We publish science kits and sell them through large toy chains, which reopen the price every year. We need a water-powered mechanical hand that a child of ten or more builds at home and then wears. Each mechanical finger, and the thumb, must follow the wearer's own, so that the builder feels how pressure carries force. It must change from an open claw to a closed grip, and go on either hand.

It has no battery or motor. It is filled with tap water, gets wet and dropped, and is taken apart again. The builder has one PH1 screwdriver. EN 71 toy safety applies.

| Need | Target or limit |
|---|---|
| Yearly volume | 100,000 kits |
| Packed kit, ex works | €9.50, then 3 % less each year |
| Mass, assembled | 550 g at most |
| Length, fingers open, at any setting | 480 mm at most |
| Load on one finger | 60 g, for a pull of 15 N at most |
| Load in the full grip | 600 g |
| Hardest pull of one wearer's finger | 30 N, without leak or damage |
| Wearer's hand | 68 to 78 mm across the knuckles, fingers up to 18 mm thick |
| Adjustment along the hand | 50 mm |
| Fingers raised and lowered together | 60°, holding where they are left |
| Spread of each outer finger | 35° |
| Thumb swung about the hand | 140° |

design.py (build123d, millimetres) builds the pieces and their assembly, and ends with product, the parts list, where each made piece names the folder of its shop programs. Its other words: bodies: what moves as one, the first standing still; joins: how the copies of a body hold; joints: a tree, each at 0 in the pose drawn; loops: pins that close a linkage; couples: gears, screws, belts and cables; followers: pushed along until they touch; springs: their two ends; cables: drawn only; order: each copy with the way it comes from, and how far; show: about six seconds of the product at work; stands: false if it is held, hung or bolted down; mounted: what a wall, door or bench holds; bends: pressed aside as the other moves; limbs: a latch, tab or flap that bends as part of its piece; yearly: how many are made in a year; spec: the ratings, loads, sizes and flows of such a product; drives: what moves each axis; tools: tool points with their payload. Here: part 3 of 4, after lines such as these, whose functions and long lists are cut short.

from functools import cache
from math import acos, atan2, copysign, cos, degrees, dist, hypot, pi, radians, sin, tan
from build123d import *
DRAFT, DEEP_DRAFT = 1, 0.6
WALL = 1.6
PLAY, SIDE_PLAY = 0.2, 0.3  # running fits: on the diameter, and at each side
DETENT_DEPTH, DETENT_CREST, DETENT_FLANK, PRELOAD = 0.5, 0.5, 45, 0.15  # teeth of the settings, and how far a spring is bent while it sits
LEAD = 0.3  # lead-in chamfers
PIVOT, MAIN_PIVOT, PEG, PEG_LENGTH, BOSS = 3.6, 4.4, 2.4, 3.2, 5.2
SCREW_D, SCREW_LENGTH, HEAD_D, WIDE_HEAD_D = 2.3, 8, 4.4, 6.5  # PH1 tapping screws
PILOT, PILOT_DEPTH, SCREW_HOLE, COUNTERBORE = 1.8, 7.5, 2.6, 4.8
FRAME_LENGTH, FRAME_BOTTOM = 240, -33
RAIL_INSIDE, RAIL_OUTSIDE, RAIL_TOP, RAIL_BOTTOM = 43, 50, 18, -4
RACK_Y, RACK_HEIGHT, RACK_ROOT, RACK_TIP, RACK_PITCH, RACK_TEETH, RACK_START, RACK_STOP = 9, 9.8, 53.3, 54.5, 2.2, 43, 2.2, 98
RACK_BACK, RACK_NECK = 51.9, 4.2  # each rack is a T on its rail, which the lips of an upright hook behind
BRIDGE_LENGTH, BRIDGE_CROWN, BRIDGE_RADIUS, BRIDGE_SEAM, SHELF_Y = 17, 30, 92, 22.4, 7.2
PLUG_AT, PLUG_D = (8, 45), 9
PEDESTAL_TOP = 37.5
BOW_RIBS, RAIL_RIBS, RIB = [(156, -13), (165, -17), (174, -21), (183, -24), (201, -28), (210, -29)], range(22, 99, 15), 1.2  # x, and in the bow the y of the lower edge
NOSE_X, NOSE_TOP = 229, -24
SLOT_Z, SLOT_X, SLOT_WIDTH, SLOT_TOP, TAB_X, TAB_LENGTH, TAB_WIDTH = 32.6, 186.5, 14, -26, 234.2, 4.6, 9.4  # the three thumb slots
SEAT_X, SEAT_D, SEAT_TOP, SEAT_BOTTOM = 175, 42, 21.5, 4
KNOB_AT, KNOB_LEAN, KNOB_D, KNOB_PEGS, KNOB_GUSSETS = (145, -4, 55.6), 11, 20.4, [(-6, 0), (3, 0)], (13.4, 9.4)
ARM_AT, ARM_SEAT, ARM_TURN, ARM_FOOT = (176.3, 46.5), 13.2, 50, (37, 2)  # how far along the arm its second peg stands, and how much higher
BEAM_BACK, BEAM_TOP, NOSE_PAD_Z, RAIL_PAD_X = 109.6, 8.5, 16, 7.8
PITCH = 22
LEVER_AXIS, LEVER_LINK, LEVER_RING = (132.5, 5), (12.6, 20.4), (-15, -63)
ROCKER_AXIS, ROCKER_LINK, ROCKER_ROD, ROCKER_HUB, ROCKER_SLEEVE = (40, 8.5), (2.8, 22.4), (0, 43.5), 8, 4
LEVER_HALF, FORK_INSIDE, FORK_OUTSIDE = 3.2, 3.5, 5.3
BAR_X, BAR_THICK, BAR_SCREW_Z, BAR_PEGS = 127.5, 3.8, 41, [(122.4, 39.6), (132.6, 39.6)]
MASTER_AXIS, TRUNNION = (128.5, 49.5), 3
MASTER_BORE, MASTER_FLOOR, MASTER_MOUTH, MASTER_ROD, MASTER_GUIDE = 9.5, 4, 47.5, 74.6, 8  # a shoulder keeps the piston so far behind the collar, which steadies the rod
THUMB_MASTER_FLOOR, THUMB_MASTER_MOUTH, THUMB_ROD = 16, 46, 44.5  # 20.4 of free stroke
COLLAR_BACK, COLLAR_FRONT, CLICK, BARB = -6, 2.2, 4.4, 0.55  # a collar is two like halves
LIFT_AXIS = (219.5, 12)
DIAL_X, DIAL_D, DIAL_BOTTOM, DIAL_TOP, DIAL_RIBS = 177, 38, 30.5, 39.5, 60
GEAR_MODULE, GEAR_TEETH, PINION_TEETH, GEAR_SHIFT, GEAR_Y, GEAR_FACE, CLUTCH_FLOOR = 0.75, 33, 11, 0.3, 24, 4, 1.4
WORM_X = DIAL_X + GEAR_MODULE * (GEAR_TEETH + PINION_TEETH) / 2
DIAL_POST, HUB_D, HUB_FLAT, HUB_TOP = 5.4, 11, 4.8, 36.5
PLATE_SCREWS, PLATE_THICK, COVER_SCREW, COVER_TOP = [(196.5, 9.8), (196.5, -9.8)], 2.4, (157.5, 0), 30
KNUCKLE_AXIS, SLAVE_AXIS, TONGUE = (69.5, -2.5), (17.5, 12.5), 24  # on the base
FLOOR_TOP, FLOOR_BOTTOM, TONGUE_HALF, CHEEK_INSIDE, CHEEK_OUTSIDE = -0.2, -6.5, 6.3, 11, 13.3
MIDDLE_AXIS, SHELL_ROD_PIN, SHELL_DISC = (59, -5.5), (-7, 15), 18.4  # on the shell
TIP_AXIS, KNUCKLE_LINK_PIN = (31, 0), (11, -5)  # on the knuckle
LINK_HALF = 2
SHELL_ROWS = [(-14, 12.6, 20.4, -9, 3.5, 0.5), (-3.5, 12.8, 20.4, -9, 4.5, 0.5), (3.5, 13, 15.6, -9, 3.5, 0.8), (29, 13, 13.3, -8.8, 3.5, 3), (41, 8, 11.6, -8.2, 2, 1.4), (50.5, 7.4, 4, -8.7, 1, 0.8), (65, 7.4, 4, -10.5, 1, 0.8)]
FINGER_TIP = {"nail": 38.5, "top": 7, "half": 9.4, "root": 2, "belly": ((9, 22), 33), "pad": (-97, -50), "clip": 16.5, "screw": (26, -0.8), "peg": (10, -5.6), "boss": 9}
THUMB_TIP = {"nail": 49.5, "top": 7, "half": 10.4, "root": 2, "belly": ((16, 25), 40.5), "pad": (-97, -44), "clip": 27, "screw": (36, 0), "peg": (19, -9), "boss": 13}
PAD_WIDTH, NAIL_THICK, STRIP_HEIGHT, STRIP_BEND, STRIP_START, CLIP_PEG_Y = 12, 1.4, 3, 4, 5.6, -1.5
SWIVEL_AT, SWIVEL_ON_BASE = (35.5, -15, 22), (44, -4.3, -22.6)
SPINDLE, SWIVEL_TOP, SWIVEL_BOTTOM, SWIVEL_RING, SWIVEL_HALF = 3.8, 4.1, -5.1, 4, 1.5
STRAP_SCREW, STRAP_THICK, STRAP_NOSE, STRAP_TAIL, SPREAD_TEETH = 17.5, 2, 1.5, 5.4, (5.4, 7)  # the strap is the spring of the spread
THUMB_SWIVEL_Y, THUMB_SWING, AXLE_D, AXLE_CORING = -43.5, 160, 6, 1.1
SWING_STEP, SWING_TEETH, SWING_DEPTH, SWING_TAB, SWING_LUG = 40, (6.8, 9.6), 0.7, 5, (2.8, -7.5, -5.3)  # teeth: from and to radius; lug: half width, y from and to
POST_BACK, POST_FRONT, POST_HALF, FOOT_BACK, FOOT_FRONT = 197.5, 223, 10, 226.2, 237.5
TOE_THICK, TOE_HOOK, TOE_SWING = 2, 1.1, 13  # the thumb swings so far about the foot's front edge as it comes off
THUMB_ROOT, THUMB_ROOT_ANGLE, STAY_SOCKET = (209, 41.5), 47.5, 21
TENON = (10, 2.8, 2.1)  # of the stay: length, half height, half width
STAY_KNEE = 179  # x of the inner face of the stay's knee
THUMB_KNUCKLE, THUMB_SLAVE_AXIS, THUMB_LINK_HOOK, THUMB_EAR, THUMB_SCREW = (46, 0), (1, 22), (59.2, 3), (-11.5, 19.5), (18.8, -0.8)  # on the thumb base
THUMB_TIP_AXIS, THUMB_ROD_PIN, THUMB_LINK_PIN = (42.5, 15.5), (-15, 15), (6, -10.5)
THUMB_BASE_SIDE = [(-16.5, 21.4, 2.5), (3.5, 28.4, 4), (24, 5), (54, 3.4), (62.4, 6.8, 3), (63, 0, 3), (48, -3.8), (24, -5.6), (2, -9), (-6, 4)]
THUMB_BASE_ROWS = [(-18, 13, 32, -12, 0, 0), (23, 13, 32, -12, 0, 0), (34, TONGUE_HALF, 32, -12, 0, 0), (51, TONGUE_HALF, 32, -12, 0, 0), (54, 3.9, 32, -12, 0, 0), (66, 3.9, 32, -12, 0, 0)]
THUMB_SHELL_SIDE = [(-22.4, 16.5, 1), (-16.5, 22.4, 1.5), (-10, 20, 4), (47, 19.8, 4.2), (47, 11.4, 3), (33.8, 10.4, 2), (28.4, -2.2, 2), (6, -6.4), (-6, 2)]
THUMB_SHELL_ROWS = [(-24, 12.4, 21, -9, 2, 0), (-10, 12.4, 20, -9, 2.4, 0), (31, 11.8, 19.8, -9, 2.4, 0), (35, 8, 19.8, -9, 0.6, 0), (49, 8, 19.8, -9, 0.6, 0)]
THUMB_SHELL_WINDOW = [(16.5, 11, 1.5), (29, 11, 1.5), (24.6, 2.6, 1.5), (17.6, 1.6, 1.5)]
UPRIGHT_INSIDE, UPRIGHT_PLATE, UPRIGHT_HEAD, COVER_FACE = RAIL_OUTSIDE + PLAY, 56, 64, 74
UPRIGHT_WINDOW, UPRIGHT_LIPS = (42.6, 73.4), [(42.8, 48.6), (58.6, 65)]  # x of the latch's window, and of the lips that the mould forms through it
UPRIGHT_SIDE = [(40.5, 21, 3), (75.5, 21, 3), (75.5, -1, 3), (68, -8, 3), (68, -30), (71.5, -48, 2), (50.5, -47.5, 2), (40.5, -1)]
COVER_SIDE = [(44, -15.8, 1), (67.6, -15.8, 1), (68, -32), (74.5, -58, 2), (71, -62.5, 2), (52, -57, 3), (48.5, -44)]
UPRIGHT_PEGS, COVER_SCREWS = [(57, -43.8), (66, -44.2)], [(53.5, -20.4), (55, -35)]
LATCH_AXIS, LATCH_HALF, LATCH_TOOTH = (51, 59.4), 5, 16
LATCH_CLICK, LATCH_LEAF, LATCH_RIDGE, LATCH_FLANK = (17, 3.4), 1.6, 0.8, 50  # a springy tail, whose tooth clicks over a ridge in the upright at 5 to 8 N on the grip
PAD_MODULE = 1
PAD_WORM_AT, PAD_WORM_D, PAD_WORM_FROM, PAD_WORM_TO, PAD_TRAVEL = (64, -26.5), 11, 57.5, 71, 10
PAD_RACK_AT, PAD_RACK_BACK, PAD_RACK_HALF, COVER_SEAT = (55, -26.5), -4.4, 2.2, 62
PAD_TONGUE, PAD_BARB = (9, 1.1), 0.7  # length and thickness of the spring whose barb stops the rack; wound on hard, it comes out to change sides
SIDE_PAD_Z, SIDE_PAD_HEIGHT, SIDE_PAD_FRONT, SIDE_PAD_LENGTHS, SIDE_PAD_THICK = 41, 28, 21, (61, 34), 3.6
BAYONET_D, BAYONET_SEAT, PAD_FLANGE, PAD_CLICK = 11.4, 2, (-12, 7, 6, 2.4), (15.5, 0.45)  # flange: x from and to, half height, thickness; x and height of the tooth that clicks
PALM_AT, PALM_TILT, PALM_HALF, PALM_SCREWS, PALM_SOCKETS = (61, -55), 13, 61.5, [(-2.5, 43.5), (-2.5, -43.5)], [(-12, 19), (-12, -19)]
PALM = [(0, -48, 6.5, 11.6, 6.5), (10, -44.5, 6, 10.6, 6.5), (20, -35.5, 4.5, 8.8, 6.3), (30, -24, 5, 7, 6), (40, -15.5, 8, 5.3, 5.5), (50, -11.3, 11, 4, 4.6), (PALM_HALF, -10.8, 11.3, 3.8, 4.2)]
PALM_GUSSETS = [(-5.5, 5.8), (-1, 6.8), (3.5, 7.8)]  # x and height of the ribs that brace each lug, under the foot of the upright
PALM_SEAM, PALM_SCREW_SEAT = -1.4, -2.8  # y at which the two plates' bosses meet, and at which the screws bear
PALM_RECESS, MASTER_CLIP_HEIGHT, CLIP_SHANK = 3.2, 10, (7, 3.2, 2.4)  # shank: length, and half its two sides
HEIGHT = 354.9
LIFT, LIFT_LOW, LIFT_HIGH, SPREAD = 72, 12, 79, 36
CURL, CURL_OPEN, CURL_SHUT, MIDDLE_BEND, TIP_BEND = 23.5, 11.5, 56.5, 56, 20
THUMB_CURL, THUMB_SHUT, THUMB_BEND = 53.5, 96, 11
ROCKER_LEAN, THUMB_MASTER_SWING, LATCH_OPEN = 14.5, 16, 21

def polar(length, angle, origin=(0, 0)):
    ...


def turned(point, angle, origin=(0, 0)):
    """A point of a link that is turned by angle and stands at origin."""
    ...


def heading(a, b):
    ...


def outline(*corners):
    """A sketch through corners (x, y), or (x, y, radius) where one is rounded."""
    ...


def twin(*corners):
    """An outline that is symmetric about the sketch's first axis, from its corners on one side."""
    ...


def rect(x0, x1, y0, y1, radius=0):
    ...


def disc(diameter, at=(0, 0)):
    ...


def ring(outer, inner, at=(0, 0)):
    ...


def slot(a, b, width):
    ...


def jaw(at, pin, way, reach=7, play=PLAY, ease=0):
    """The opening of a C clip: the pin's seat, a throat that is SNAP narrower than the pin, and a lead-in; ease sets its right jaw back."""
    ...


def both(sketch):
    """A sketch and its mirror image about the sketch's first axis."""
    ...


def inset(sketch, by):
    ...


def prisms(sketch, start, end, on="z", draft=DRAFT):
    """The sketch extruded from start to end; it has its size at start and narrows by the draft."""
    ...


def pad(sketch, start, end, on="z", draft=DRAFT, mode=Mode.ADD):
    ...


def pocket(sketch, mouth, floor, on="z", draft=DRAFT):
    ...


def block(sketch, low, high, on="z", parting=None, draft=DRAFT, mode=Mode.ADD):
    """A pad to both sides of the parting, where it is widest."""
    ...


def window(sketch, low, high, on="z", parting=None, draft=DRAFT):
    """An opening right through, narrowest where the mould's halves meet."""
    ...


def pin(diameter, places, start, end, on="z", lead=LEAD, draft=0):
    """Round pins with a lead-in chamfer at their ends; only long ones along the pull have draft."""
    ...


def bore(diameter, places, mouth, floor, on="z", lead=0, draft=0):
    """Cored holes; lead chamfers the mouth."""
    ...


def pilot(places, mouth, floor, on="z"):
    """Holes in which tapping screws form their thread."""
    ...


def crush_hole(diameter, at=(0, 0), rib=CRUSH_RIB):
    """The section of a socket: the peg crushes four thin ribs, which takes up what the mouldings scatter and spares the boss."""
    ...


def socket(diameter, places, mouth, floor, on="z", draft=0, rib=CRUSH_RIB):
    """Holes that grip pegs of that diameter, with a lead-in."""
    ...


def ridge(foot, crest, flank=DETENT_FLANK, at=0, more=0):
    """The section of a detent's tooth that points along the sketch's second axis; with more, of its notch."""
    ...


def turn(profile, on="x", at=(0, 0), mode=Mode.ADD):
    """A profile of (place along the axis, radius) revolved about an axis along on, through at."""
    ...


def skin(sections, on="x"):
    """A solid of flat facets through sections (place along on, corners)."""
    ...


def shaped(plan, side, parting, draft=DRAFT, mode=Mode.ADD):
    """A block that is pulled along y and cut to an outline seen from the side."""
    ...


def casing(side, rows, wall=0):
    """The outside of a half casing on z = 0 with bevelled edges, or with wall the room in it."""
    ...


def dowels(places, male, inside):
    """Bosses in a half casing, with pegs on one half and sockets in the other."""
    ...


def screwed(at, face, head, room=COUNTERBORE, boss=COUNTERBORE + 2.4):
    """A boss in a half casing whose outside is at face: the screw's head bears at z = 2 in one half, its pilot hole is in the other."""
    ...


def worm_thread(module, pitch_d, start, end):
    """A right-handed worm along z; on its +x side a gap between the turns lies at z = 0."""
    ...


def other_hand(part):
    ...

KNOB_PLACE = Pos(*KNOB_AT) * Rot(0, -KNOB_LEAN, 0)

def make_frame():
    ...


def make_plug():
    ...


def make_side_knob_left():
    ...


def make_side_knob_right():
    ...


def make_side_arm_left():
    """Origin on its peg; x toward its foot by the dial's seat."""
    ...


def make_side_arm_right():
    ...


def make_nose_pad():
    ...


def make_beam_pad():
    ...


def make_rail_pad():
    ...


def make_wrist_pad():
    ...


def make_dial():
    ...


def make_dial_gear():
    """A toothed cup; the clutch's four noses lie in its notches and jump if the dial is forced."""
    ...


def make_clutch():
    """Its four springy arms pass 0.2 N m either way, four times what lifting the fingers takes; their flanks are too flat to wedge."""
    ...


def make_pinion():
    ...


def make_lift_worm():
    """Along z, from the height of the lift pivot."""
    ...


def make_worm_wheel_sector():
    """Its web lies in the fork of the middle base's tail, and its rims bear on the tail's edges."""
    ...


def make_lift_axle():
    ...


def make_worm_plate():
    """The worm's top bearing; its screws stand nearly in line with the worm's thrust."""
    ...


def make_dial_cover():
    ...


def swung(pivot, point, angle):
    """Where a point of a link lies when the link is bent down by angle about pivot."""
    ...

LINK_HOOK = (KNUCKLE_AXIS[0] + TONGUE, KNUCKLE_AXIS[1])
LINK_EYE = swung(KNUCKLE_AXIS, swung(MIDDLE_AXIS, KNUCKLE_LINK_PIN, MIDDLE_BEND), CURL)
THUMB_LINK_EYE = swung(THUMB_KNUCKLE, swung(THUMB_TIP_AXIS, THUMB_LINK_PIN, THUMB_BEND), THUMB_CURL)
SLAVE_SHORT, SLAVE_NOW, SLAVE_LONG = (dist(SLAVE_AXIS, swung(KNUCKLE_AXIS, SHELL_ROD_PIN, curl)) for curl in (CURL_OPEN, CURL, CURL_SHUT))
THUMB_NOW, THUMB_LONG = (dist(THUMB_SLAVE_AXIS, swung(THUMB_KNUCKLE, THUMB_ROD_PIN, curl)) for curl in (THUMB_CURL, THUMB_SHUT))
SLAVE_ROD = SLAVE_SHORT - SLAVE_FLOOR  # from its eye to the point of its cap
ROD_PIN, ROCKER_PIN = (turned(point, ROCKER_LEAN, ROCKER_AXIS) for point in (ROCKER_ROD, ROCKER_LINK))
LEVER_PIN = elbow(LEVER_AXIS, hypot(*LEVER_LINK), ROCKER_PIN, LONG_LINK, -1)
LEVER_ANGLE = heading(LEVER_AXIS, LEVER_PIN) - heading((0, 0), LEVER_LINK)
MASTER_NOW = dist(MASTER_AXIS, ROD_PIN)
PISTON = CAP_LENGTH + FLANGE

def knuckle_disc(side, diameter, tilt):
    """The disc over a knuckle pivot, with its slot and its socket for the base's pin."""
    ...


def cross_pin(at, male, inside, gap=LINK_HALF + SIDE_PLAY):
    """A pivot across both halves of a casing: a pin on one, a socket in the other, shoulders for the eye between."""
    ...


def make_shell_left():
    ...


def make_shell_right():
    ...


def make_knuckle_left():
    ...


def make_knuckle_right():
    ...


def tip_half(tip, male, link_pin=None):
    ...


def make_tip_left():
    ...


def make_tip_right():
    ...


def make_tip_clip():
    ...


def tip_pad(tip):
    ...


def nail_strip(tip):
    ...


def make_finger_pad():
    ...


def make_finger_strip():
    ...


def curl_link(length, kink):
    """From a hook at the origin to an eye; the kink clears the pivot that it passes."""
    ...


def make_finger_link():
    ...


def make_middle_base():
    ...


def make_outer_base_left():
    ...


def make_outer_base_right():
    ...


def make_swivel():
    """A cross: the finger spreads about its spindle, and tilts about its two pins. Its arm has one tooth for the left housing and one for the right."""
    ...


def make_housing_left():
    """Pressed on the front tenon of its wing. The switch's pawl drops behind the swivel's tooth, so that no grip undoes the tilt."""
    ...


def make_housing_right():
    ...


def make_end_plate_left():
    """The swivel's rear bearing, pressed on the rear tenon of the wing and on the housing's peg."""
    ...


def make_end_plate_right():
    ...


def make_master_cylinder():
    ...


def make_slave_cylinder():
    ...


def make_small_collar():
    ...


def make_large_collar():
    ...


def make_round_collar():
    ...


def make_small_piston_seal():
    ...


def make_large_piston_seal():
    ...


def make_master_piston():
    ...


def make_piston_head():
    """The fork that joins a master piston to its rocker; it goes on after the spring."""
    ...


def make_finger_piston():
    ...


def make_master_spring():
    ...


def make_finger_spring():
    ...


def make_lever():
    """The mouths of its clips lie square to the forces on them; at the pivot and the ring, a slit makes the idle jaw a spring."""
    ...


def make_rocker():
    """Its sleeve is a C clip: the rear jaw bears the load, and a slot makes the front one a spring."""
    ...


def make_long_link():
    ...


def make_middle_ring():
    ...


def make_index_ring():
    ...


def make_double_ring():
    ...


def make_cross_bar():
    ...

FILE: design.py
def make_bar_cover():
    """Origin over the screw, on the cross-bar's end; z outward."""
    plan = lambda x, a, b, c: [(-x, a), (x, a), (x, b - c), (x - c, b), (c - x, b), (-x, b - c)]
    pegs = [(a - BAR_X, b - BAR_SCREW_Z) for a, b in BAR_PEGS]
    with BuildPart() as piece:
        add(skin([(0, plan(10.4, -5.6, 7.4, 2)), (3.6, plan(10.3, -5.5, 7.1, 2)), (10.4, plan(7.8, -5.3, 0.8, 1))], "y"))
        add(skin([(0, plan(8.8, -4, 5.8, 1.2)), (3, plan(8.7, -3.9, 5.5, 1.2)), (8.8, plan(6.6, -3.8, 0.1, 0.6))], "y"), mode=Mode.SUBTRACT)
        pad([rect(x - 1.7, x + 1.7, -4.4, z + 1.7) for x, z in pegs], 9.2, 0, "y")
        pin(PEG, pegs, 0.1, -PEG_LENGTH, "y", draft=DEEP_DRAFT)
        pocket(rect(-2, 2, 2.4, 9), 11, -1, "y")  # notch to prise it off by
    return piece.part


# ---------------------------------------------------------------- thumb
THUMB_TOP = THUMB_SWIVEL_Y - FRAME_BOTTOM  # the frame's underside, seen from the swivel axis
STAY_EYE = turned(THUMB_EAR, THUMB_ROOT_ANGLE, THUMB_ROOT)


def make_thumb_catch():
    """A block that fills a slot of the frame, with a springy hook and the axle of the swivel."""
    half, top, ledge, back = SLOT_WIDTH / 2 - 0.4, THUMB_SWIVEL_Y - SLOT_TOP, SLOT_X + 0.2, POST_BACK - 0.1
    with BuildPart() as piece:
        body = outline((ledge + 3.4, 6, 2), (back, 6), (back, THUMB_TOP - 0.3), (201.8, THUMB_TOP - 0.3), (201.8, top, 1), (ledge + 3.4, top, 1))
        block(body, -half, half)
        for way in (1, -1):
            pocket([rect(ledge + 5, back - 1.8, -4, 4.4), outline((ledge + 5, -5.6), (back - 1.8, -5.6), (back - 1.8, THUMB_TOP - 1.9), (200.2, THUMB_TOP - 1.9), (200.2, top + WALL), (ledge + 5, top + WALL))], way * half, way * 1)
        leaf = outline((ledge + 4, 2), (ledge, 2, 2.4), (ledge, top - 0.1), (ledge - 0.9, top - 0.1), (ledge - 0.9, top - 0.7), (ledge + 0.4, top - 3), (ledge + 1.4, top - 3), (ledge + 1.4, 0.6, 1), (ledge + 4, 0.6))
        block(leaf, -4, 4)
        block(rect(back - 0.5, back + 2.6, *SWING_LUG[1:]), -SWING_LUG[0], SWING_LUG[0])  # ends the swing
        turn([(back - 0.5, 0), (back - 0.5, AXLE_D / 2 + 0.3), (FOOT_BACK, AXLE_D / 2), (FOOT_FRONT - 5.3, AXLE_D / 2), (FOOT_FRONT - 5, AXLE_D / 2 - LEAD), (FOOT_FRONT - 5, 0)])
        for way in (1, -1):
            pocket(slot((back + 1, 0), (FOOT_BACK - 4.6, 0), AXLE_CORING), way * 3.5, way * 0.9)
        pad(rect(2.2, 4, -4, 4), FOOT_BACK, FOOT_FRONT, "x", 0, Mode.SUBTRACT)  # flat that keys the foot
        pilot([(0, 0)], FOOT_FRONT - 5, FOOT_BACK - 2.6, "x")
    return piece.part


def make_thumb_foot():
    """Its rigid toe hooks into the frame's nose first, and slips out when the catch is pressed and swung down."""
    top, socket = THUMB_SWIVEL_Y - NOSE_TOP, FOOT_FRONT - 5
    with BuildPart() as piece:
        face = outline((-14, THUMB_TOP, 1), (14, THUMB_TOP, 1), (11.6, 13.6, 2), (-11.6, 13.6, 2))
        pad(face, FOOT_BACK, FOOT_FRONT, "x")
        pocket(inset(face, WALL), FOOT_BACK, FOOT_FRONT - WALL, "x")
        pad(disc(AXLE_D + 3.8), FOOT_FRONT - 1, FOOT_BACK, "x")
        pocket(disc(AXLE_D + 0.2) & rect(-4, 2.3, -4, 4), FOOT_BACK, socket, "x", DEEP_DRAFT)
        bore(WIDE_HEAD_D + 0.4, [(0, 0)], FOOT_FRONT, socket + WALL, "x")
        bore(SCREW_HOLE, [(0, 0)], socket, FOOT_FRONT, "x")
        for low in (THUMB_TOP + 0.05, 13.6 - WALL + 0.05):  # seats for the swivel disc's two tabs
            pad(rect(-8.4, 8.4, low, low + WALL - 0.1), FOOT_BACK + 0.5, POST_FRONT + PLAY, "x", 0)
            pocket(rect(-SWING_TAB - 0.05, SWING_TAB + 0.05, low - 1, low + 3), POST_FRONT, POST_FRONT + WALL, "x", 0)
        half, front, heel = TAB_WIDTH / 2 - 0.1, TAB_X + TAB_LENGTH / 2 - 0.1, NOSE_X + 1.95
        pad(rect(-half, half, top - 1.7, THUMB_TOP + 1), front - TOE_THICK, front, "x")
        pad(rect(LEAD - half, half - LEAD, top - 1.6, top - 0.15), front - 0.5, front + TOE_HOOK, "x", 8)
        block(outline((front - 1, THUMB_TOP + 1), (heel, THUMB_TOP + 1), (heel, THUMB_TOP - 0.8), (front - 1, top + 2.6)), -1, 1, draft=0)  # its heel bears on the beam's rear wall
    return piece.part


def make_swivel_disc():
    """A flat spring that bridges the foot; its two teeth lie in the notches of the post."""
    inner, outer = SWING_TEETH
    with BuildPart() as piece:
        pad(disc(2 * POST_HALF) + rect(-SWING_TAB, SWING_TAB, THUMB_TOP + 0.1, 13.5) - disc(AXLE_D + 0.6), POST_FRONT + WALL, POST_FRONT, "x", 0)
        add([Pos(POST_FRONT, 0, 0) * Rot(way, 0, 0) * swing_tooth(inner, outer) for way in (0, 180)])
    return piece.part


def swing_tooth(inner, outer, more=0):
    """A tooth that runs along z and points toward -x."""
    return Rot(0, 0, 90) * prisms(ridge(-0.1, SWING_DEPTH + more), inner, outer, "z", 0)[0]

def make_thumb_post():
    (x, y), (_, high, wide), (inner, outer) = THUMB_ROOT, TENON, SWING_TEETH
    seat = lambda more: rect(-wide - more, wide + more, STAY_SOCKET - high - more, STAY_SOCKET + high + more)
    stops = [Rot(0, 0, way * THUMB_SWING / 2) * rect(way * (SWING_LUG[0] + 0.02), way * (SWING_LUG[0] + 1.8), -10, -1) for way in (1, -1)]
    face = lambda less: outline((less - POST_HALF, less - POST_HALF, POST_HALF - less - 0.1), (POST_HALF - less, less - POST_HALF, POST_HALF - less - 0.1), (POST_HALF - less, y + 7 - less), (less - POST_HALF, y + 7 - less))
    side = lambda less: outline((POST_BACK - 1, -12), (POST_FRONT - less, -12), (POST_FRONT - less, 27, 12), (x + 5.6 - less, y + 8 - less), (POST_BACK - 1, y + 8))
    with BuildPart() as piece:
        add(prisms(face(0), POST_BACK, POST_FRONT + 1, "x", DEEP_DRAFT)[0] & prisms(side(0), -12, 12, draft=0)[0])
        room = face(1.8) - disc(AXLE_D + 3.6) - rect(-12, 12, 11, 12.6) - rect(-12, 12, 29.4, 31) - seat(1.6) - rect(-0.7, 0.7, 0, 30) - stops
        add([cell & prisms(side(1.8), -12, 12, draft=0)[0] for cell in prisms(room, POST_BACK, POST_FRONT, "x", DEEP_DRAFT)], mode=Mode.SUBTRACT)
        notch = swing_tooth(inner - PLAY, outer + PLAY, 0.03)
        add([Pos(POST_FRONT, 0, 0) * Rot(way + angle, 0, 0) * notch for angle in range(-THUMB_SWING // 2, THUMB_SWING // 2 + 1, SWING_STEP) for way in (0, 180)], mode=Mode.SUBTRACT)
        bore(AXLE_D + 0.6 + PLAY, [(0, 0)], POST_BACK, FOOT_BACK + 1, "x", LEAD, DEEP_DRAFT)
        pocket(seat(0.12), POST_BACK, POST_FRONT - 1.8, "x", DEEP_DRAFT)
        for way in (1, -1):
            pin(MAIN_PIVOT, [THUMB_ROOT], way * (POST_HALF - 1), way * (POST_HALF + 3.1))
    return piece.part


def make_thumb_stay():
    """The curved arm that sets the thumb's rake, from the ear of its base to the post."""
    half, y, (length, high, wide) = 4, STAY_SOCKET, TENON
    shape = outline((188, 49.4), (173, 50, 3), (170.4, 35, 8), (184, 22, 20), (POST_BACK, y - 3.6), (POST_BACK, y + 3.6), (186.6, 27, 14), (STAY_KNEE, 35, 7), (STAY_KNEE, 43.4, 4), (188, 42.8))
    with BuildPart() as piece:
        block(shape + disc(8.4, STAY_EYE), -half, half)
        for way in (1, -1):
            pocket(inset(shape, WALL) - disc(9, STAY_EYE), way * half, way * 1.1, draft=0)
        window(slot((174.3, 40.2), (175.1, 44.8), 1.4), -1.2, 1.2)
        block(rect(POST_BACK - WALL, POST_BACK, y - 5.6, y + 5.6), -half - 0.4, half + 0.4)  # its foot on the post
        window(disc(PIVOT + 0.1, STAY_EYE), -5, 5, draft=DEEP_DRAFT)
        block(Pos(POST_BACK, y) * twin((-0.5, high + 0.06), (length - 0.5, high - 0.04), (length, high - 0.5)), -wide, wide)
    return piece.part


def thumb_base_half(male):
    side, inside = THUMB_BASE_ROWS[0][1], POST_HALF + 0.1
    with BuildPart() as piece:
        add(casing(outline(*THUMB_BASE_SIDE), THUMB_BASE_ROWS))
        pocket(outline((-20, 34), (24.4, 34), (24.4, 4.7), (13, 5), (13, -12), (-20, -12)), 0, CHEEK_INSIDE)
        add(casing(outline((24.6, 3.3), (42, 2.3), (42, -2.6), (24.6, -4)), THUMB_BASE_ROWS, WALL), mode=Mode.SUBTRACT)
        if male:
            pocket(outline((14.6, 3.4), (23, 3.2), (23, -4.3), (14.6, -5.5)), 0, CHEEK_INSIDE)
        pocket(rect(49.4, 52.6, -1.6, 2), 0, 2.6)
        pocket(rect(54.2, 66, -8, 10), 0, LINK_HALF + SIDE_PLAY)
        pad(disc(21.2), CHEEK_INSIDE, side + 2.3)
        pad(disc(MAIN_PIVOT + 3.6), side, inside)
        socket(MAIN_PIVOT, [(0, 0)], inside, side + 0.3)
        pocket([disc(3.2, polar(-4.8, 42)), slot(polar(1.6, 42), polar(6.6, 42), 3.6)], side + 2.3, side + 1.3, draft=0)
        pad(ring(7.6, 3.6, THUMB_SLAVE_AXIS), side - 0.5, side + 1.6)
        pin(PIVOT, [THUMB_SLAVE_AXIS], CHEEK_INSIDE + 0.5, 3, draft=DEEP_DRAFT)
        pin(MAIN_PIVOT, [THUMB_KNUCKLE], TONGUE_HALF - 0.5, 11, draft=DEEP_DRAFT)
        pad(disc(PIVOT + 2.8, THUMB_EAR), CHEEK_INSIDE + 0.5, 4.1)
        pin(PIVOT, [THUMB_EAR], 4.6, 0.8, draft=DEEP_DRAFT)
        pocket(disc(2, THUMB_EAR), side + 1, 4.6)
        pocket(disc(2.6, THUMB_KNUCKLE), 0, TONGUE_HALF - 1)
        screwed(THUMB_SCREW, side, not male, WIDE_HEAD_D + 0.4, BOSS + 0.3)
        pin(PIVOT, [THUMB_LINK_HOOK], LINK_HALF + 0.8, 0, lead=0)
    return piece.part


def make_thumb_base_left():
    return thumb_base_half(male=True)


def make_thumb_base_right():
    return other_hand(thumb_base_half(male=False))


def thumb_shell_half(male):
    side, inside = THUMB_SHELL_ROWS[0][1], casing(outline(*THUMB_SHELL_SIDE), THUMB_SHELL_ROWS, 0.6)
    with BuildPart() as piece:
        add(casing(outline(*THUMB_SHELL_SIDE), THUMB_SHELL_ROWS))
        room = outline((-20.2, 16.5), (-16.2, 20.5), (-10.2, 18.4), (38.6, 18.2), (38.6, 12.2), (32.8, 12), (27.3, -0.7), (6.4, -4.7), (-4.8, 3.2))
        add(casing(room, THUMB_SHELL_ROWS, WALL), mode=Mode.SUBTRACT)
        knuckle_disc(side, 18.8, -25)
        pocket(outline((-24, 17.4), (-19, 17.4), (2, 3), (10, -2), (10, -12), (-24, -12)), 0, TONGUE_HALF + SIDE_PLAY + 0.2)  # way for the tongue and the rod
        pocket(outline((24, -4), (24, 2), (31.4, 12.6), (38, 12.6), (40, 9), (40, -4)), 0, LINK_HALF + 0.6)  # way for the link
        pocket(rect(-7, 8, 16, 18.9), 0, LINK_HALF + 0.6)  # and for its hook
        pocket(outline(*THUMB_SHELL_WINDOW), side + 1, 4)
        bore(PIVOT + PLAY + 0.1, [THUMB_TIP_AXIS], 9, -1, draft=DEEP_DRAFT)
        cross_pin(THUMB_ROD_PIN, male, inside)
        dowels([(34.6, 16.8), (13, -1.6)], male, inside)
    return piece.part


def make_thumb_shell_left():
    return thumb_shell_half(male=True)


def make_thumb_shell_right():
    return other_hand(thumb_shell_half(male=False))


def make_thumb_tip_left():
    return tip_half(THUMB_TIP, False, THUMB_LINK_PIN)


def make_thumb_tip_right():
    return other_hand(tip_half(THUMB_TIP, True, THUMB_LINK_PIN))


def make_thumb_pad():
    return tip_pad(THUMB_TIP)


def make_thumb_strip():
    return nail_strip(THUMB_TIP)


def make_thumb_link():
    return curl_link(dist(THUMB_LINK_HOOK, THUMB_LINK_EYE), 0.6)


# ---------------------------------------------------------------- palm rest
PALM_PLACE = Pos(*PALM_AT) * Rot(0, 0, -PALM_TILT)
LUG_OUTSIDE = PALM_HALF - 1.5
LUG_HOLES = [turned((x - PALM_AT[0], y - PALM_AT[1]), PALM_TILT) for x, y in UPRIGHT_PEGS]


def palm_body(column, wall=0):
    """The hump that the palm lies on (column 3) or the dish under it (column 4), on the plane where they meet; with wall, the room in it."""
    way, rows, wires = (1 if column == 3 else -1), [(-r[0], *r[1:]) for r in PALM[:0:-1]] + PALM, []
    for k, row in enumerate(rows):
        before, after = rows[max(k - 1, 0)], rows[min(k + 1, len(rows) - 1)]
        back, front = (row[i] + side * wall * 1.15 * hypot(1, (after[i] - before[i]) / (after[0] - before[0])) for i, side in ((1, 1), (2, -1)))
        high, z, width = row[column] - wall * 1.05, row[0], front - back
        edge = min(high * 0.7, 3.4)
        arch = [(back, 0), (back + edge * 0.5, edge * 0.75), (back + width * 0.25, (edge + high * 3) / 4), (back + width * 0.55, high), (front - width * 0.18, (edge + high * 3) / 4), (front - edge * 0.5, edge * 0.75), (front, 0)]
        points = [Vector(x, way * y, z) for x, y in arch]
        curve = Edge.make_spline(points, [Vector(0.15, way, 0).normalized() * edge * 1.1, Vector(0.15, -way, 0).normalized() * edge * 1.1], parameters=[0, 1, 2.6, 4.4, 6, 7.4, 8.4], scale=False)
        wires.append(Wire([curve, Edge.make_line(points[-1], points[0])]))
    ends = prisms(rect(-60, 20, wall - PALM_HALF + 0.1, PALM_HALF - wall - 0.1), 0, way * 20, "y")[0]
    return Solid.make_loft(wires) & ends


def make_palm_top():
    with BuildPart() as piece:
        add(palm_body(3))
        shaped(both(rect(-9.8, 8, UPRIGHT_PLATE, LUG_OUTSIDE)), outline((-9.6, 0.8), (-9.4, 13.6, 2.5), (6.4, 15.4, 2.5), (7.8, 0.8)), 0.8)
        for x, high in PALM_GUSSETS:
            slope = prisms(outline((44, 1), (UPRIGHT_INSIDE, high), (LUG_OUTSIDE, high), (LUG_OUTSIDE, 1)), x - 2, x + 2, "x", 0)[0]
            gusset = prisms(rect(x - 0.8, x + 0.8, 43, UPRIGHT_PLATE + 1), 1.2, high + 1, "y")[0] & slope
            add([gusset, gusset.mirror(Plane.XY)])
        add(palm_body(3, 1.8), mode=Mode.SUBTRACT)
        for way in (1, -1):
            pocket([crush_hole(PIVOT, at) for at in LUG_HOLES], way * UPRIGHT_PLATE, way * PALM_HALF, draft=0)
        pad([disc(BOSS, at) for at in PALM_SCREWS], 3.8, PALM_SEAM, "y")
        pilot(PALM_SCREWS, PALM_SEAM, 4, "y")
    return piece.part


def make_palm_bottom():
    ((x, z), _), (length, along, across) = PALM_SOCKETS, CLIP_SHANK
    with BuildPart() as piece:
        add(palm_body(4))
        add(palm_body(4, 1.8), mode=Mode.SUBTRACT)
        recess = lambda more: rect(x - 6.6 - more, x + 6.6 + more, -z - 7 - more, z + 7 + more, 4 + more)
        pad(recess(WALL), -5.2, -PALM_RECESS + WALL, "y")
        pocket(recess(0), -9, -PALM_RECESS, "y")
        sockets = lambda more: [rect(a - across - more, a + across + more, b - along - more, b + along + more) for a, b in PALM_SOCKETS]
        pad(sockets(1.8), -PALM_RECESS + 1, length - PALM_RECESS, "y")
        pocket(sockets(0.12), -PALM_RECESS, length, "y", DEEP_DRAFT)
        pad([disc(COUNTERBORE + 2.8, at) for at in PALM_SCREWS], -4.2, PALM_SEAM, "y")
        bore(COUNTERBORE, PALM_SCREWS, -7, PALM_SCREW_SEAT, "y")
        bore(SCREW_HOLE, PALM_SCREWS, -3, 0, "y")
    return piece.part


def make_master_clip():
    """A fork that plugs into the palm rest; origin on its pin, x away from the plate."""
    foot, (length, along, across) = PALM_RECESS - MASTER_CLIP_HEIGHT, CLIP_SHANK
    end = foot - length - 0.1
    with BuildPart() as piece:
        shaped(twin((foot, FORK_OUTSIDE), (5, FORK_OUTSIDE)), outline((foot - 1, 3.2), (3.2, 3.2, 3.1), (3.2, -3.2, 3.1), (foot - 1, -3.2)), 0)
        window(twin((foot + 2.4, FORK_INSIDE), (6, FORK_INSIDE)), -4, 4, "y")
        pin(PIVOT, [(0, 0)], -FORK_INSIDE - 0.5, FORK_INSIDE + 0.5, lead=0)
        leg = outline((foot + 0.5, across - 1.2), (foot + 0.5, across), (end + 0.15, across), (end - 0.3, across + 0.45), (end - 0.7, across + 0.45), (end - 2, across - 0.4), (end - 2, across - 1.2))
        block(both(leg), -along, along, "y", draft=DEEP_DRAFT)  # two legs whose barbs slope both ways: 20 N pull it out for the other hand
    return piece.part


def rack_way(more, front=4.5):
    """The section of a side pad's rack, up to the tips of its teeth or to front, and more all round."""
    x, y = PAD_RACK_AT
    return rect(x + PAD_RACK_BACK - more, x + front + more, y - PAD_RACK_HALF - more, y + PAD_RACK_HALF + more)


@cache
def make_upright_left():
    inside, low, high = UPRIGHT_INSIDE, RACK_Y - RACK_HEIGHT / 2 - PLAY, RACK_Y + RACK_HEIGHT / 2 + PLAY
    side = outline(*UPRIGHT_SIDE)
    head = outline((39, 22), (77, 22), (77, -4.4), (66, -6.6), (62, -15.6), (39, -15.6))
    slope = lambda less: prisms(outline((50, 23), (UPRIGHT_HEAD - 4.6 - less, 23 - less), (UPRIGHT_HEAD - less, 18.4 - less * 0.4), (UPRIGHT_HEAD - less, 1), (72.4 - less, -13 - less * 0.3), (72.4 - less, -17), (50, -17)), 38, 78, "x", 0)[0]
    with BuildPart() as piece:
        pad(side, inside, UPRIGHT_PLATE)
        add(prisms(side & head, inside, COVER_FACE)[0] & slope(0))
        ribs = [rect(38, 78, low - WALL, high + WALL), disc(BOSS + 3.4, PAD_WORM_AT), rack_way(1.7, 9), *(disc(BOSS, at) for at in COVER_SCREWS), rect(38, 78, -40.4, -39)]
        cells = inset(side, 1.8) - ribs
        pocket([c for c in cells.faces() if c.area > 6], inside, UPRIGHT_PLATE - WALL)
        add([cell & slope(1.8) for cell in prisms(inset(side & head, 1.9) - ribs[0], inside, COVER_FACE)], mode=Mode.SUBTRACT)
        start, end = UPRIGHT_WINDOW
        ends = [38, *(x for lip in UPRIGHT_LIPS for x in lip), 78]
        pocket([rect(a, b, low - 0.1, high + 0.1) for a, b in zip(ends[::2], ends[1::2])], inside, RACK_TIP + PLAY, draft=DEEP_DRAFT)  # runs on the rail's rack
        pocket([rect(a - 0.15, b + 0.15, low, high) for a, b in UPRIGHT_LIPS], RACK_TIP + PLAY, inside, draft=DEEP_DRAFT)
        pocket(rect(start, end, low, high), RACK_TIP + PLAY, 57.6, draft=0)  # room for the latch
        pocket(rect(start, end, low, high), 57.6, COVER_FACE, draft=-DEEP_DRAFT)
        pocket(rect(38, 44, low - 0.05, high + 0.05), 56.4, COVER_FACE, draft=-DEEP_DRAFT)
        neck, reach = RACK_NECK / 2 + SIDE_PLAY, RACK_HEIGHT / 2 + 1
        lips = [outline((a, neck), (b - 0.8, neck), (b, neck + 0.8), (b, reach), (a, reach)) for a, b in UPRIGHT_LIPS]
        pad([Pos(0, RACK_Y) * lip for half in lips for lip in both(half)], inside, RACK_BACK - PLAY)  # hook behind the rack
        pin(PIVOT, [LATCH_AXIS], low - 0.6, high + 0.6, "y", 0)
        block(rect(LATCH_AXIS[0] + 3, LATCH_AXIS[0] + 7, low - 0.6, high + 0.6), RACK_TIP + 0.3, 56.2)  # stop for the latch
        nose, level = (a + b for a, b in zip(LATCH_AXIS, LATCH_CLICK))
        pad(ridge(high + 0.3, RACK_Y + LATCH_HALF - LATCH_RIDGE, LATCH_FLANK, level - DETENT_CREST - LATCH_RIDGE / tan(radians(LATCH_FLANK))), nose - 2.2, nose + 2.2, "x", 0)
        pocket(rect(LATCH_AXIS[0] + 6.7, LATCH_AXIS[0] + 7.3, RACK_Y + 11.6, RACK_Y + 13), inside, UPRIGHT_HEAD, draft=-DEEP_DRAFT)  # the mark that the scale is read at
        pin(PIVOT, UPRIGHT_PEGS, UPRIGHT_PLATE - 0.5, LUG_OUTSIDE)
        pad(disc(8, PAD_WORM_AT), UPRIGHT_PLATE - 0.5, PAD_WORM_FROM - PLAY)
        pin(MAIN_PIVOT, [PAD_WORM_AT], UPRIGHT_PLATE, PAD_WORM_FROM + 6, draft=DEEP_DRAFT)
        pocket(disc(BOSS, PAD_WORM_AT), inside, UPRIGHT_PLATE - 0.6)
        pad([rack_way(1.8, 0.2), *(disc(BOSS, at) for at in COVER_SCREWS)], UPRIGHT_PLATE - 0.5, COVER_SEAT)  # a sleeve guides the rack
        window(rack_way(0.1), inside - 1, COVER_SEAT + 1, parting=inside, draft=DEEP_DRAFT)
        pilot(COVER_SCREWS, COVER_SEAT, inside - 1)
    return piece.part


def make_upright_right():
    return other_hand(make_upright_left())


@cache
def make_upright_cover_left():
    side, y = outline(*COVER_SIDE), PAD_RACK_AT[1]
    profile = lambda less, foot: prisms(outline((foot, -14), (COVER_FACE - less, -14), (COVER_FACE - less, -32 + less * 0.2), (64.4 - less, -64), (foot, -64)), 40, 78, "x", 0)[0]
    with BuildPart() as piece:
        add(prisms(side, UPRIGHT_PLATE, COVER_FACE + 1)[0] & profile(0, 50))
        add(prisms(inset(side, 1.7), UPRIGHT_PLATE, COVER_FACE)[0] & profile(1.8, 50), mode=Mode.SUBTRACT)
        pocket(rect(40, 78, -66, -39.6), UPRIGHT_PLATE, PALM_HALF + 0.1)  # clears the palm's end
        pocket(rect(62, 72, y - 7.2, y + 7.2), UPRIGHT_PLATE, PAD_WORM_TO + 1)  # the worm shows here
        pad(disc(8, PAD_WORM_AT), PAD_WORM_TO + PLAY, COVER_FACE + 1.6)
        bore(PIVOT + PLAY, [PAD_WORM_AT], PAD_WORM_TO, COVER_FACE + 2)
        pad([disc(COUNTERBORE + 2.6, at) for at in COVER_SCREWS], COVER_FACE - 1.4, COVER_SEAT, draft=DEEP_DRAFT)
        pad(rack_way(0.15) + Pos(-PAD_BARB, 0) * rack_way(0.15), PAD_WORM_TO, COVER_FACE + 2, draft=0, mode=Mode.SUBTRACT)
        pocket([disc(COUNTERBORE + 0.3, at) for at in COVER_SCREWS], COVER_FACE + 1, COVER_SEAT + WALL, draft=DEEP_DRAFT)
        bore(SCREW_HOLE, COVER_SCREWS, COVER_SEAT, COVER_SEAT + 4)
        pocket(ring(5, 2.4, (58, -55)), 70, 66.4, draft=0)
    return piece.part


def make_upright_cover_right():
    return other_hand(make_upright_cover_left())


@cache
def make_latch_left():
    """Origin on its pivot; its tooth drops between two teeth of the rack, which lean along its arc."""
    x, z = LATCH_AXIS
    tooth, tip = RACK_START + RACK_PITCH * LATCH_TOOTH - x, RACK_TIP - z
    catch = [(tooth - 1.8, tip + 0.2), (tooth - 1.1, tip + 0.2), (tooth - 0.45, tip - 1.1), (tooth + 0.45, tip - 1.1), (tooth + 0.1, tip + 0.2), (tooth + 1.8, tip + 0.2)]
    shape = outline((-22, 13.2, 0.6), (-22, 6.8, 0.6), (-16.4, 3), *catch, (tooth + 2.8, -2.6), (3, -2.6), (6.4, -0.6, 0.6), (6.4, 3.8, 2), (3, 6.4), (-15, 13.2, 2))
    with BuildPart() as piece:
        pad(shape - jaw((0, 0), PIVOT, -90, 5), -LATCH_HALF, LATCH_HALF, "y", DEEP_DRAFT)
        pocket(outline((-20.4, 11.6), (-20.4, 7.6), (-14.9, 3.9), (-13.9, -2.6), (-12.4, -1), (-3.8, -1), (-3.8, 2.2), (-2.2, 3.3), (2.2, 3.3), (3.6, 0.2), (4.9, 0.2), (4.9, 3.2), (2.4, 4.9), (-15.3, 11.6)), -LATCH_HALF, LATCH_HALF - WALL, "y")
        (nose, level), face = LATCH_CLICK, LATCH_HALF - LATCH_RIDGE - PLAY
        pad(outline((5.2, -0.4), (nose + 1.3, level - 1.25), (nose + 1.3, level + 1.25), (5.2, level + 1.25)), face - LATCH_LEAF, face, "y")
        pad(ridge(face - 0.1, LATCH_HALF, LATCH_FLANK, level), nose - 1.2, nose + 1.2, "x", 0)
    return piece.part


def make_latch_right():
    return other_hand(make_latch_left())


@cache
def make_pad_worm_left():
    length = PAD_WORM_TO - PAD_WORM_FROM
    with BuildPart() as piece:
        add(worm_thread(PAD_MODULE, PAD_WORM_D, 0, length))
        pin(PIVOT, [(0, 0)], length - 0.5, COVER_FACE + 3 - PAD_WORM_FROM)
        bore(MAIN_PIVOT + PLAY, [(0, 0)], 0, length - 2, draft=DEEP_DRAFT)
    return piece.part


def make_pad_worm_right():
    return other_hand(make_pad_worm_left())


def make_pad_rack():
    """Along z; origin on its middle line, level with the worm's inner end. The pad lies between its flange and the head of its bayonet."""
    lead, slope, face = pi * PAD_MODULE, tan(radians(20)), SIDE_PAD_Z - PAD_WORM_FROM
    line, seat, (back, front, high, thick), (nose, click) = PAD_WORM_AT[0] - PAD_WORM_D / 2 - PAD_RACK_AT[0], face + SIDE_PAD_THICK, PAD_FLANGE, PAD_CLICK
    tooth = [(line - 1.25, -1.25), (line + 1, 1), (line + 1, 1), (line - 1.25, -1.25)]
    teeth = [(x, k * lead + side * (lead / 4 - 0.12 - rise * slope)) for k in range(-2, 6) for (x, rise), side in zip(tooth, (-1, -1, 1, 1))]
    end, stop, tongue, slit = teeth[-1][1], COVER_SEAT + PAD_TRAVEL - PAD_WORM_FROM, PAD_TONGUE[0], PAD_RACK_BACK + PAD_TONGUE[1] + 0.5
    with BuildPart() as piece:
        barb = [(PAD_RACK_BACK + 0.1, end), (PAD_RACK_BACK - PAD_BARB, stop + 0.9), (PAD_RACK_BACK - PAD_BARB, stop + 0.4), (PAD_RACK_BACK, stop - 0.2)]
        block(outline((PAD_RACK_BACK, seat + 1), (line - 1.25, seat + 1), *teeth, *barb), -PAD_RACK_HALF, PAD_RACK_HALF, "y", draft=DEEP_DRAFT)
        window(slot((slit, end - tongue + 0.5), (slit, end + 1), 1), -3, 3, "y")
        for way in (1, -1):
            pocket(rect(slit + 2, line - 2.6, seat + thick + 2, end - WALL, 0.5), way * PAD_RACK_HALF, way * 0.9, "y")
        block(rect(back, front, seat, seat + thick), -high, high, "y", draft=DEEP_DRAFT)
        block(rect(front - 1, nose + 1.5, seat, seat + 1.2), -2.5, 2.5, "y", draft=0)  # the spring of the bayonet
        pad(Rot(0, 0, 90) * ridge(-seat - 0.1, click - seat), nose - 1, nose + 1, "x", 0)
        pin(2 * PAD_RACK_HALF - 0.1, [(0, 0)], seat + 0.5, face + 1, lead=0)
        pad(disc(BAYONET_D) & rect(-9, 9, -PAD_RACK_HALF, PAD_RACK_HALF), face + 0.2, face + BAYONET_SEAT, draft=0)
    return piece.part


def side_pad(length):
    """Origin on the rack's axis, z outward from the face that the hand lies against. It goes over the rack's head crosswise, and a quarter turn locks it."""
    half, back, thick, key, (nose, click) = SIDE_PAD_HEIGHT / 2, SIDE_PAD_FRONT - length, SIDE_PAD_THICK, PAD_RACK_HALF + 0.1, PAD_CLICK
    plate = outline((SIDE_PAD_FRONT, -half, 1.8), (SIDE_PAD_FRONT, half, 1.8), (back, half, 6), (back, -half, 6))
    with BuildPart() as piece:
        pad(plate, 0, thick - click - 0.1)
        pocket(inset(plate, 1.4), thick, WALL)
        pad([disc(BAYONET_D + 4.2), rect(nose - 1.3, nose + 1.3, -3.5, 3.5), *both(rect(back + 1, -5, 3.6, 3.6 + RIB))], 1, thick)
        pad(Rot(0, 0, 90) * ridge(-thick - 0.1, click - thick, more=0.02), nose - 2, nose + 2, "x", 0, Mode.SUBTRACT)
        stops = [Rot(0, 0, way) * rect(key + 0.1, 9, -9, -key) for way in (0, 180)]
        pocket(disc(BAYONET_D + 0.4) - stops, 0, BAYONET_SEAT)
        pocket(disc(BAYONET_D + 0.25) & rect(-key, key, -9, 9), BAYONET_SEAT, thick, draft=0)
    return piece.part


def make_large_side_pad():
    return side_pad(SIDE_PAD_LENGTHS[0])


def make_small_side_pad():
    return side_pad(SIDE_PAD_LENGTHS[1])


# ---------------------------------------------------------------- screws
def tapping_screw(head, length=SCREW_LENGTH):
    r = SCREW_D / 2
    with BuildPart() as piece:
        turn([(-length, 0), (-length, 0.25), (1.8 - length, r), (0, r), (0, HEAD_D / 2), (1.1, HEAD_D / 2), (1.9, 1.45), (1.9, 0)], "z")
        pad(disc(head), 0, 0.6, draft=0)
        pocket(rect(-1.2, 1.2, -0.3, 0.3) + rect(-0.3, 0.3, -1.2, 1.2), 1.9, 0.8, draft=0)
    return piece.part


def make_screw():
    return tapping_screw(HEAD_D)


def make_short_screw():
    return tapping_screw(HEAD_D, 6)


def make_wide_head_screw():
    return tapping_screw(WIDE_HEAD_D)


# ---------------------------------------------------------------- where the links stand
def link(place, pivot, angle=0):
    """The place of a link that stands on a pivot of another, turned by angle."""
    return place * Pos(*pivot) * Rot(0, 0, angle)


def aimed(place, start, end):
    return link(place, start, heading(start, end))


def facing(place, point, direction):
    """At a point of a link, with z along direction."""
    return place * Plane(point, z_dir=direction).location


def point(place, *local):
    return [round(v, 4) for v in (place * Pos(*local)).position]


def direction(place, *local):
    return [round(v, 6) for v in (place * Pos(*local)).position - place.position]


HAND = Plane((0, 0, HEIGHT), x_dir=(0, 0, -1), z_dir=(-1, 0, 0)).location
SIDES = (1, -1)  # left, right
FLIP = {1: Rot(0, 0, 0), -1: Rot(180, 0, 0)}

CONTROLS = [HAND * Pos(0, 0, k * PITCH) for k in (-1, 0, 1)]
LEVERS = [link(place, LEVER_AXIS, LEVER_ANGLE) for place in CONTROLS]
ROCKERS = [link(place, ROCKER_AXIS, ROCKER_LEAN) for place in CONTROLS]
LONG_LINKS = [aimed(place, ROCKER_PIN, LEVER_PIN) for place in CONTROLS]
RINGS = [link(place, LEVER_RING, -LEVER_ANGLE) * Rot(0, 180, 0) for place in LEVERS]
MASTERS = [aimed(place, MASTER_AXIS, ROD_PIN) for place in CONTROLS]

DIAL = HAND * Pos(DIAL_X, 0, 0) * Rot(0, 90 / GEAR_TEETH, 0)
LIFTED = link(HAND, LIFT_AXIS, LIFT)
SWIVELS = {side: LIFTED * Pos(*SWIVEL_AT[:2], side * SWIVEL_AT[2]) for side in SIDES}
SPREADS = {side: SWIVELS[side] * Rot(0, -side * SPREAD, 0) for side in SIDES}
OUTER = {side: SPREADS[side] * Pos(-SWIVEL_ON_BASE[0], -SWIVEL_ON_BASE[1], -side * SWIVEL_ON_BASE[2]) for side in SIDES}
STRAPS = {side: SPREADS[side] * Pos(0, SWIVEL_TOP, 0) for side in SIDES}
BASES = [OUTER[-1], LIFTED, OUTER[1]]
SHELLS = [link(place, KNUCKLE_AXIS, -CURL) for place in BASES]
KNUCKLES = [link(place, MIDDLE_AXIS, -MIDDLE_BEND) for place in SHELLS]
TIPS = [link(place, TIP_AXIS, -TIP_BEND) for place in KNUCKLES]
LINKS = [aimed(place, LINK_HOOK, LINK_EYE) for place in BASES]

THUMB = HAND * Pos(0, THUMB_SWIVEL_Y, -SLOT_Z) * FLIP[-1]
THUMB_BASE = link(THUMB, THUMB_ROOT, THUMB_ROOT_ANGLE)
THUMB_SHELL = link(THUMB_BASE, THUMB_KNUCKLE, -THUMB_CURL)
THUMB_END = link(THUMB_SHELL, THUMB_TIP_AXIS, -THUMB_BEND)
THUMB_LINK = aimed(THUMB_BASE, THUMB_LINK_HOOK, THUMB_LINK_EYE)
SLAVES = [aimed(place, SLAVE_AXIS, swung(KNUCKLE_AXIS, SHELL_ROD_PIN, CURL)) for place in BASES]
SLAVES.append(aimed(THUMB_BASE, THUMB_SLAVE_AXIS, swung(THUMB_KNUCKLE, THUMB_ROD_PIN, THUMB_CURL)))
SLAVE_CAPS = [place * Pos(now - SLAVE_ROD, 0) for place, now in zip(SLAVES, [SLAVE_NOW] * 3 + [THUMB_NOW])]

PALM_REST = HAND * PALM_PLACE
CLIP = PALM_REST * Plane((PALM_SOCKETS[0][0], -MASTER_CLIP_HEIGHT, PALM_SOCKETS[0][1]), x_dir=(0, -1, 0), z_dir=(1, 0, 0)).location
THUMB_MASTER = CLIP * Rot(0, 0, 90 - THUMB_MASTER_SWING)
THUMB_MASTER_CAP = THUMB_MASTER * Pos(THUMB_MASTER_MOUTH + PLAY - PISTON, 0)
LATCHES = {side: HAND * Pos(LATCH_AXIS[0], RACK_Y, side * LATCH_AXIS[1]) for side in SIDES}
PAD_WORMS = {side: HAND * Pos(*PAD_WORM_AT, side * PAD_WORM_FROM) * Rot(0, 0, 180) for side in SIDES}
PAD_RACKS = {side: HAND * Pos(*PAD_RACK_AT, side * PAD_WORM_FROM) * FLIP[side] for side in SIDES}
SIDE_PADS = {side: HAND * Pos(*PAD_RACK_AT, side * SIDE_PAD_Z) * FLIP[side] for side in SIDES}

ALONG, UP = Rot(0, 90, 0), (0, 1, 0)  # a spring along its cylinder; a screw's head toward the back of the hand
SCREWS = [
    *[facing(HAND, (BAR_X, PEDESTAL_TOP + WALL, side * BAR_SCREW_Z), UP) for side in SIDES],
    *[facing(HAND, (x, SEAT_TOP + PLATE_THICK, z), UP) for x, z in PLATE_SCREWS],
    facing(HAND, (COVER_SCREW[0], SEAT_TOP + 2, 0), UP),
    *[facing(STRAPS[side], (0, STRAP_THICK, side * STRAP_SCREW), UP) for side in SIDES],
    *[facing(place, (0, 0, -SHELL_ROWS[-1][1] - SIDE_PLAY - WALL), (0, 0, -1)) for place in KNUCKLES],
    *[place * Pos(*FINGER_TIP["screw"], 2) for place in TIPS],
    facing(THUMB_END, (*THUMB_TIP["screw"], -2), (0, 0, -1)),
    *[facing(HAND, (*at, side * (COVER_SEAT + WALL)), (0, 0, side)) for side in SIDES for at in COVER_SCREWS],
]
WIDE_SCREWS = [facing(DIAL, (0, HUB_TOP - 3, 0), UP), facing(THUMB, (FOOT_FRONT - 5 + WALL, 0, 0), (1, 0, 0)), facing(THUMB_BASE, (*THUMB_SCREW, -2), (0, 0, -1))]

if __name__ == "__main__":
    plug, nose_pad, rail_pad, wrist_pad, bar_cover, swivel, pad_rack = make_plug(), make_nose_pad(), make_rail_pad(), make_wrist_pad(), make_bar_cover(), make_swivel(), make_pad_rack()
    lever, rocker, long_link, master_cylinder, master_piston = make_lever(), make_rocker(), make_long_link(), make_master_cylinder(), make_master_piston()
    piston_head, small_collar, small_piston_seal, master_spring = make_piston_head(), make_small_collar(), make_small_piston_seal(), make_master_spring()
    slave_cylinder, finger_piston, large_collar, large_piston_seal, finger_spring = make_slave_cylinder(), make_finger_piston(), make_large_collar(), make_large_piston_seal(), make_finger_spring()
    shell_left, shell_right, knuckle_left, knuckle_right = make_shell_left(), make_shell_right(), make_knuckle_left(), make_knuckle_right()
    tip_left, tip_right, tip_clip, finger_pad, finger_strip, finger_link = make_tip_left(), make_tip_right(), make_tip_clip(), make_finger_pad(), make_finger_strip(), make_finger_link()
    round_collar, screw, short_screw, wide_head_screw = make_round_collar(), make_screw(), make_short_screw(), make_wide_head_screw()
    clips = [place * Pos(tip["clip"], CLIP_PEG_Y, side * tip["half"]) * Rot(0, 90 - side * 90, 0) for place, tip in zip([*TIPS, THUMB_END], [FINGER_TIP] * 3 + [THUMB_TIP]) for side in SIDES]

    assembly = Compound(children=[
        HAND * make_frame(),  # Frame-1
        *[HAND * Pos(PLUG_AT[0], RAIL_TOP - 0.5, side * PLUG_AT[1]) * plug for side in SIDES],  # Plug
        HAND * KNOB_PLACE * make_side_knob_left(),  # Side knob left-1
        HAND * Pos(*KNOB_AT[:2], -KNOB_AT[2]) * Rot(0, KNOB_LEAN, 0) * make_side_knob_right(),  # Side knob right-1
        HAND * Pos(ARM_AT[0], ARM_SEAT, ARM_AT[1]) * Rot(0, ARM_TURN, 0) * make_side_arm_left(),  # Side arm left-1
        HAND * Pos(ARM_AT[0], ARM_SEAT, -ARM_AT[1]) * Rot(0, -ARM_TURN, 0) * make_side_arm_right(),  # Side arm right-1
        *[HAND * Pos(FRAME_LENGTH, FRAME_BOTTOM, side * NOSE_PAD_Z) * Rot(0, 90, 0) * Rot(-DRAFT, 0, 0) * Pos(0, 4.2) * nose_pad for side in SIDES],  # Nose pad
        HAND * Pos(BEAM_BACK, LEVER_AXIS[1]) * Rot(0, -90, 0) * Rot(DRAFT, 0, 0) * Pos(0, -7.6) * make_beam_pad(),  # Beam pad-1
        *[HAND * Pos(RAIL_PAD_X, RACK_Y, side * RAIL_INSIDE) * Rot(0, 90 + side * 90, 0) * Rot(DEEP_DRAFT, 0, 0) * Pos(0, -6.6) * rail_pad for side in SIDES],  # Rail pad
        *[HAND * Pos(BRIDGE_LENGTH + 4.5, SHELF_Y, side * PITCH) * Rot(90, 0, 90) * wrist_pad for side in SIDES],  # Wrist pad
        HAND * make_cross_bar(),  # Cross-bar-1
        *[HAND * Pos(BAR_X, PEDESTAL_TOP + BAR_THICK, side * BAR_SCREW_Z) * Rot(0, 90 - side * 90, 0) * bar_cover for side in SIDES],  # Bar cover
        *[place * lever for place in LEVERS],  # Lever
        *[place * rocker for place in ROCKERS],  # Rocker
        *[place * long_link for place in LONG_LINKS],  # Long link
        RINGS[0] * make_index_ring(),  # Index ring-1
        RINGS[1] * make_middle_ring(),  # Middle ring-1
        RINGS[2] * make_double_ring(),  # Double ring-1
        *[place * master_cylinder for place in MASTERS],  # Master cylinder
        *[place * Pos(MASTER_NOW, 0) * master_piston for place in MASTERS],  # Master piston
        *[place * Pos(MASTER_NOW, 0) * piston_head for place in MASTERS],  # Piston head
        *[place * Pos(MASTER_NOW - MASTER_ROD, 0) * small_piston_seal for place in MASTERS],  # Small piston seal
        *[place * Pos(MASTER_MOUTH, 0) * FLIP[side] * small_collar for place in MASTERS for side in SIDES],  # Small collar
        *[place * Pos(MASTER_MOUTH + COLLAR_FRONT, 0) * ALONG * master_spring for place in MASTERS],  # Master spring
        DIAL * Pos(0, DIAL_BOTTOM) * make_dial(),  # Dial-1
        DIAL * Pos(0, GEAR_Y) * make_dial_gear(),  # Dial gear-1
        DIAL * Pos(0, GEAR_Y) * make_clutch(),  # Clutch-1
        HAND * Pos(WORM_X, GEAR_Y) * Rot(0, 90, 0) * make_pinion(),  # Pinion-1
        HAND * Pos(WORM_X, LIFT_AXIS[1]) * Rot(-90, 0, 0) * make_lift_worm(),  # Lift worm-1
        HAND * make_worm_plate(),  # Worm plate-1
        HAND * make_dial_cover(),  # Dial cover-1
        LIFTED * make_worm_wheel_sector(),  # Worm wheel sector-1
        LIFTED * make_middle_base(),  # Middle base-1
        LIFTED * make_lift_axle(),  # Lift axle-1
        SWIVELS[1] * make_housing_left(),  # Housing left-1
        SWIVELS[-1] * make_housing_right(),  # Housing right-1
        SWIVELS[1] * make_end_plate_left(),  # End plate left-1
        SWIVELS[-1] * make_end_plate_right(),  # End plate right-1
        *[SWIVELS[side] * swivel for side in SIDES],  # Swivel
        OUTER[1] * make_outer_base_left(),  # Outer base left-1
        OUTER[-1] * make_outer_base_right(),  # Outer base right-1
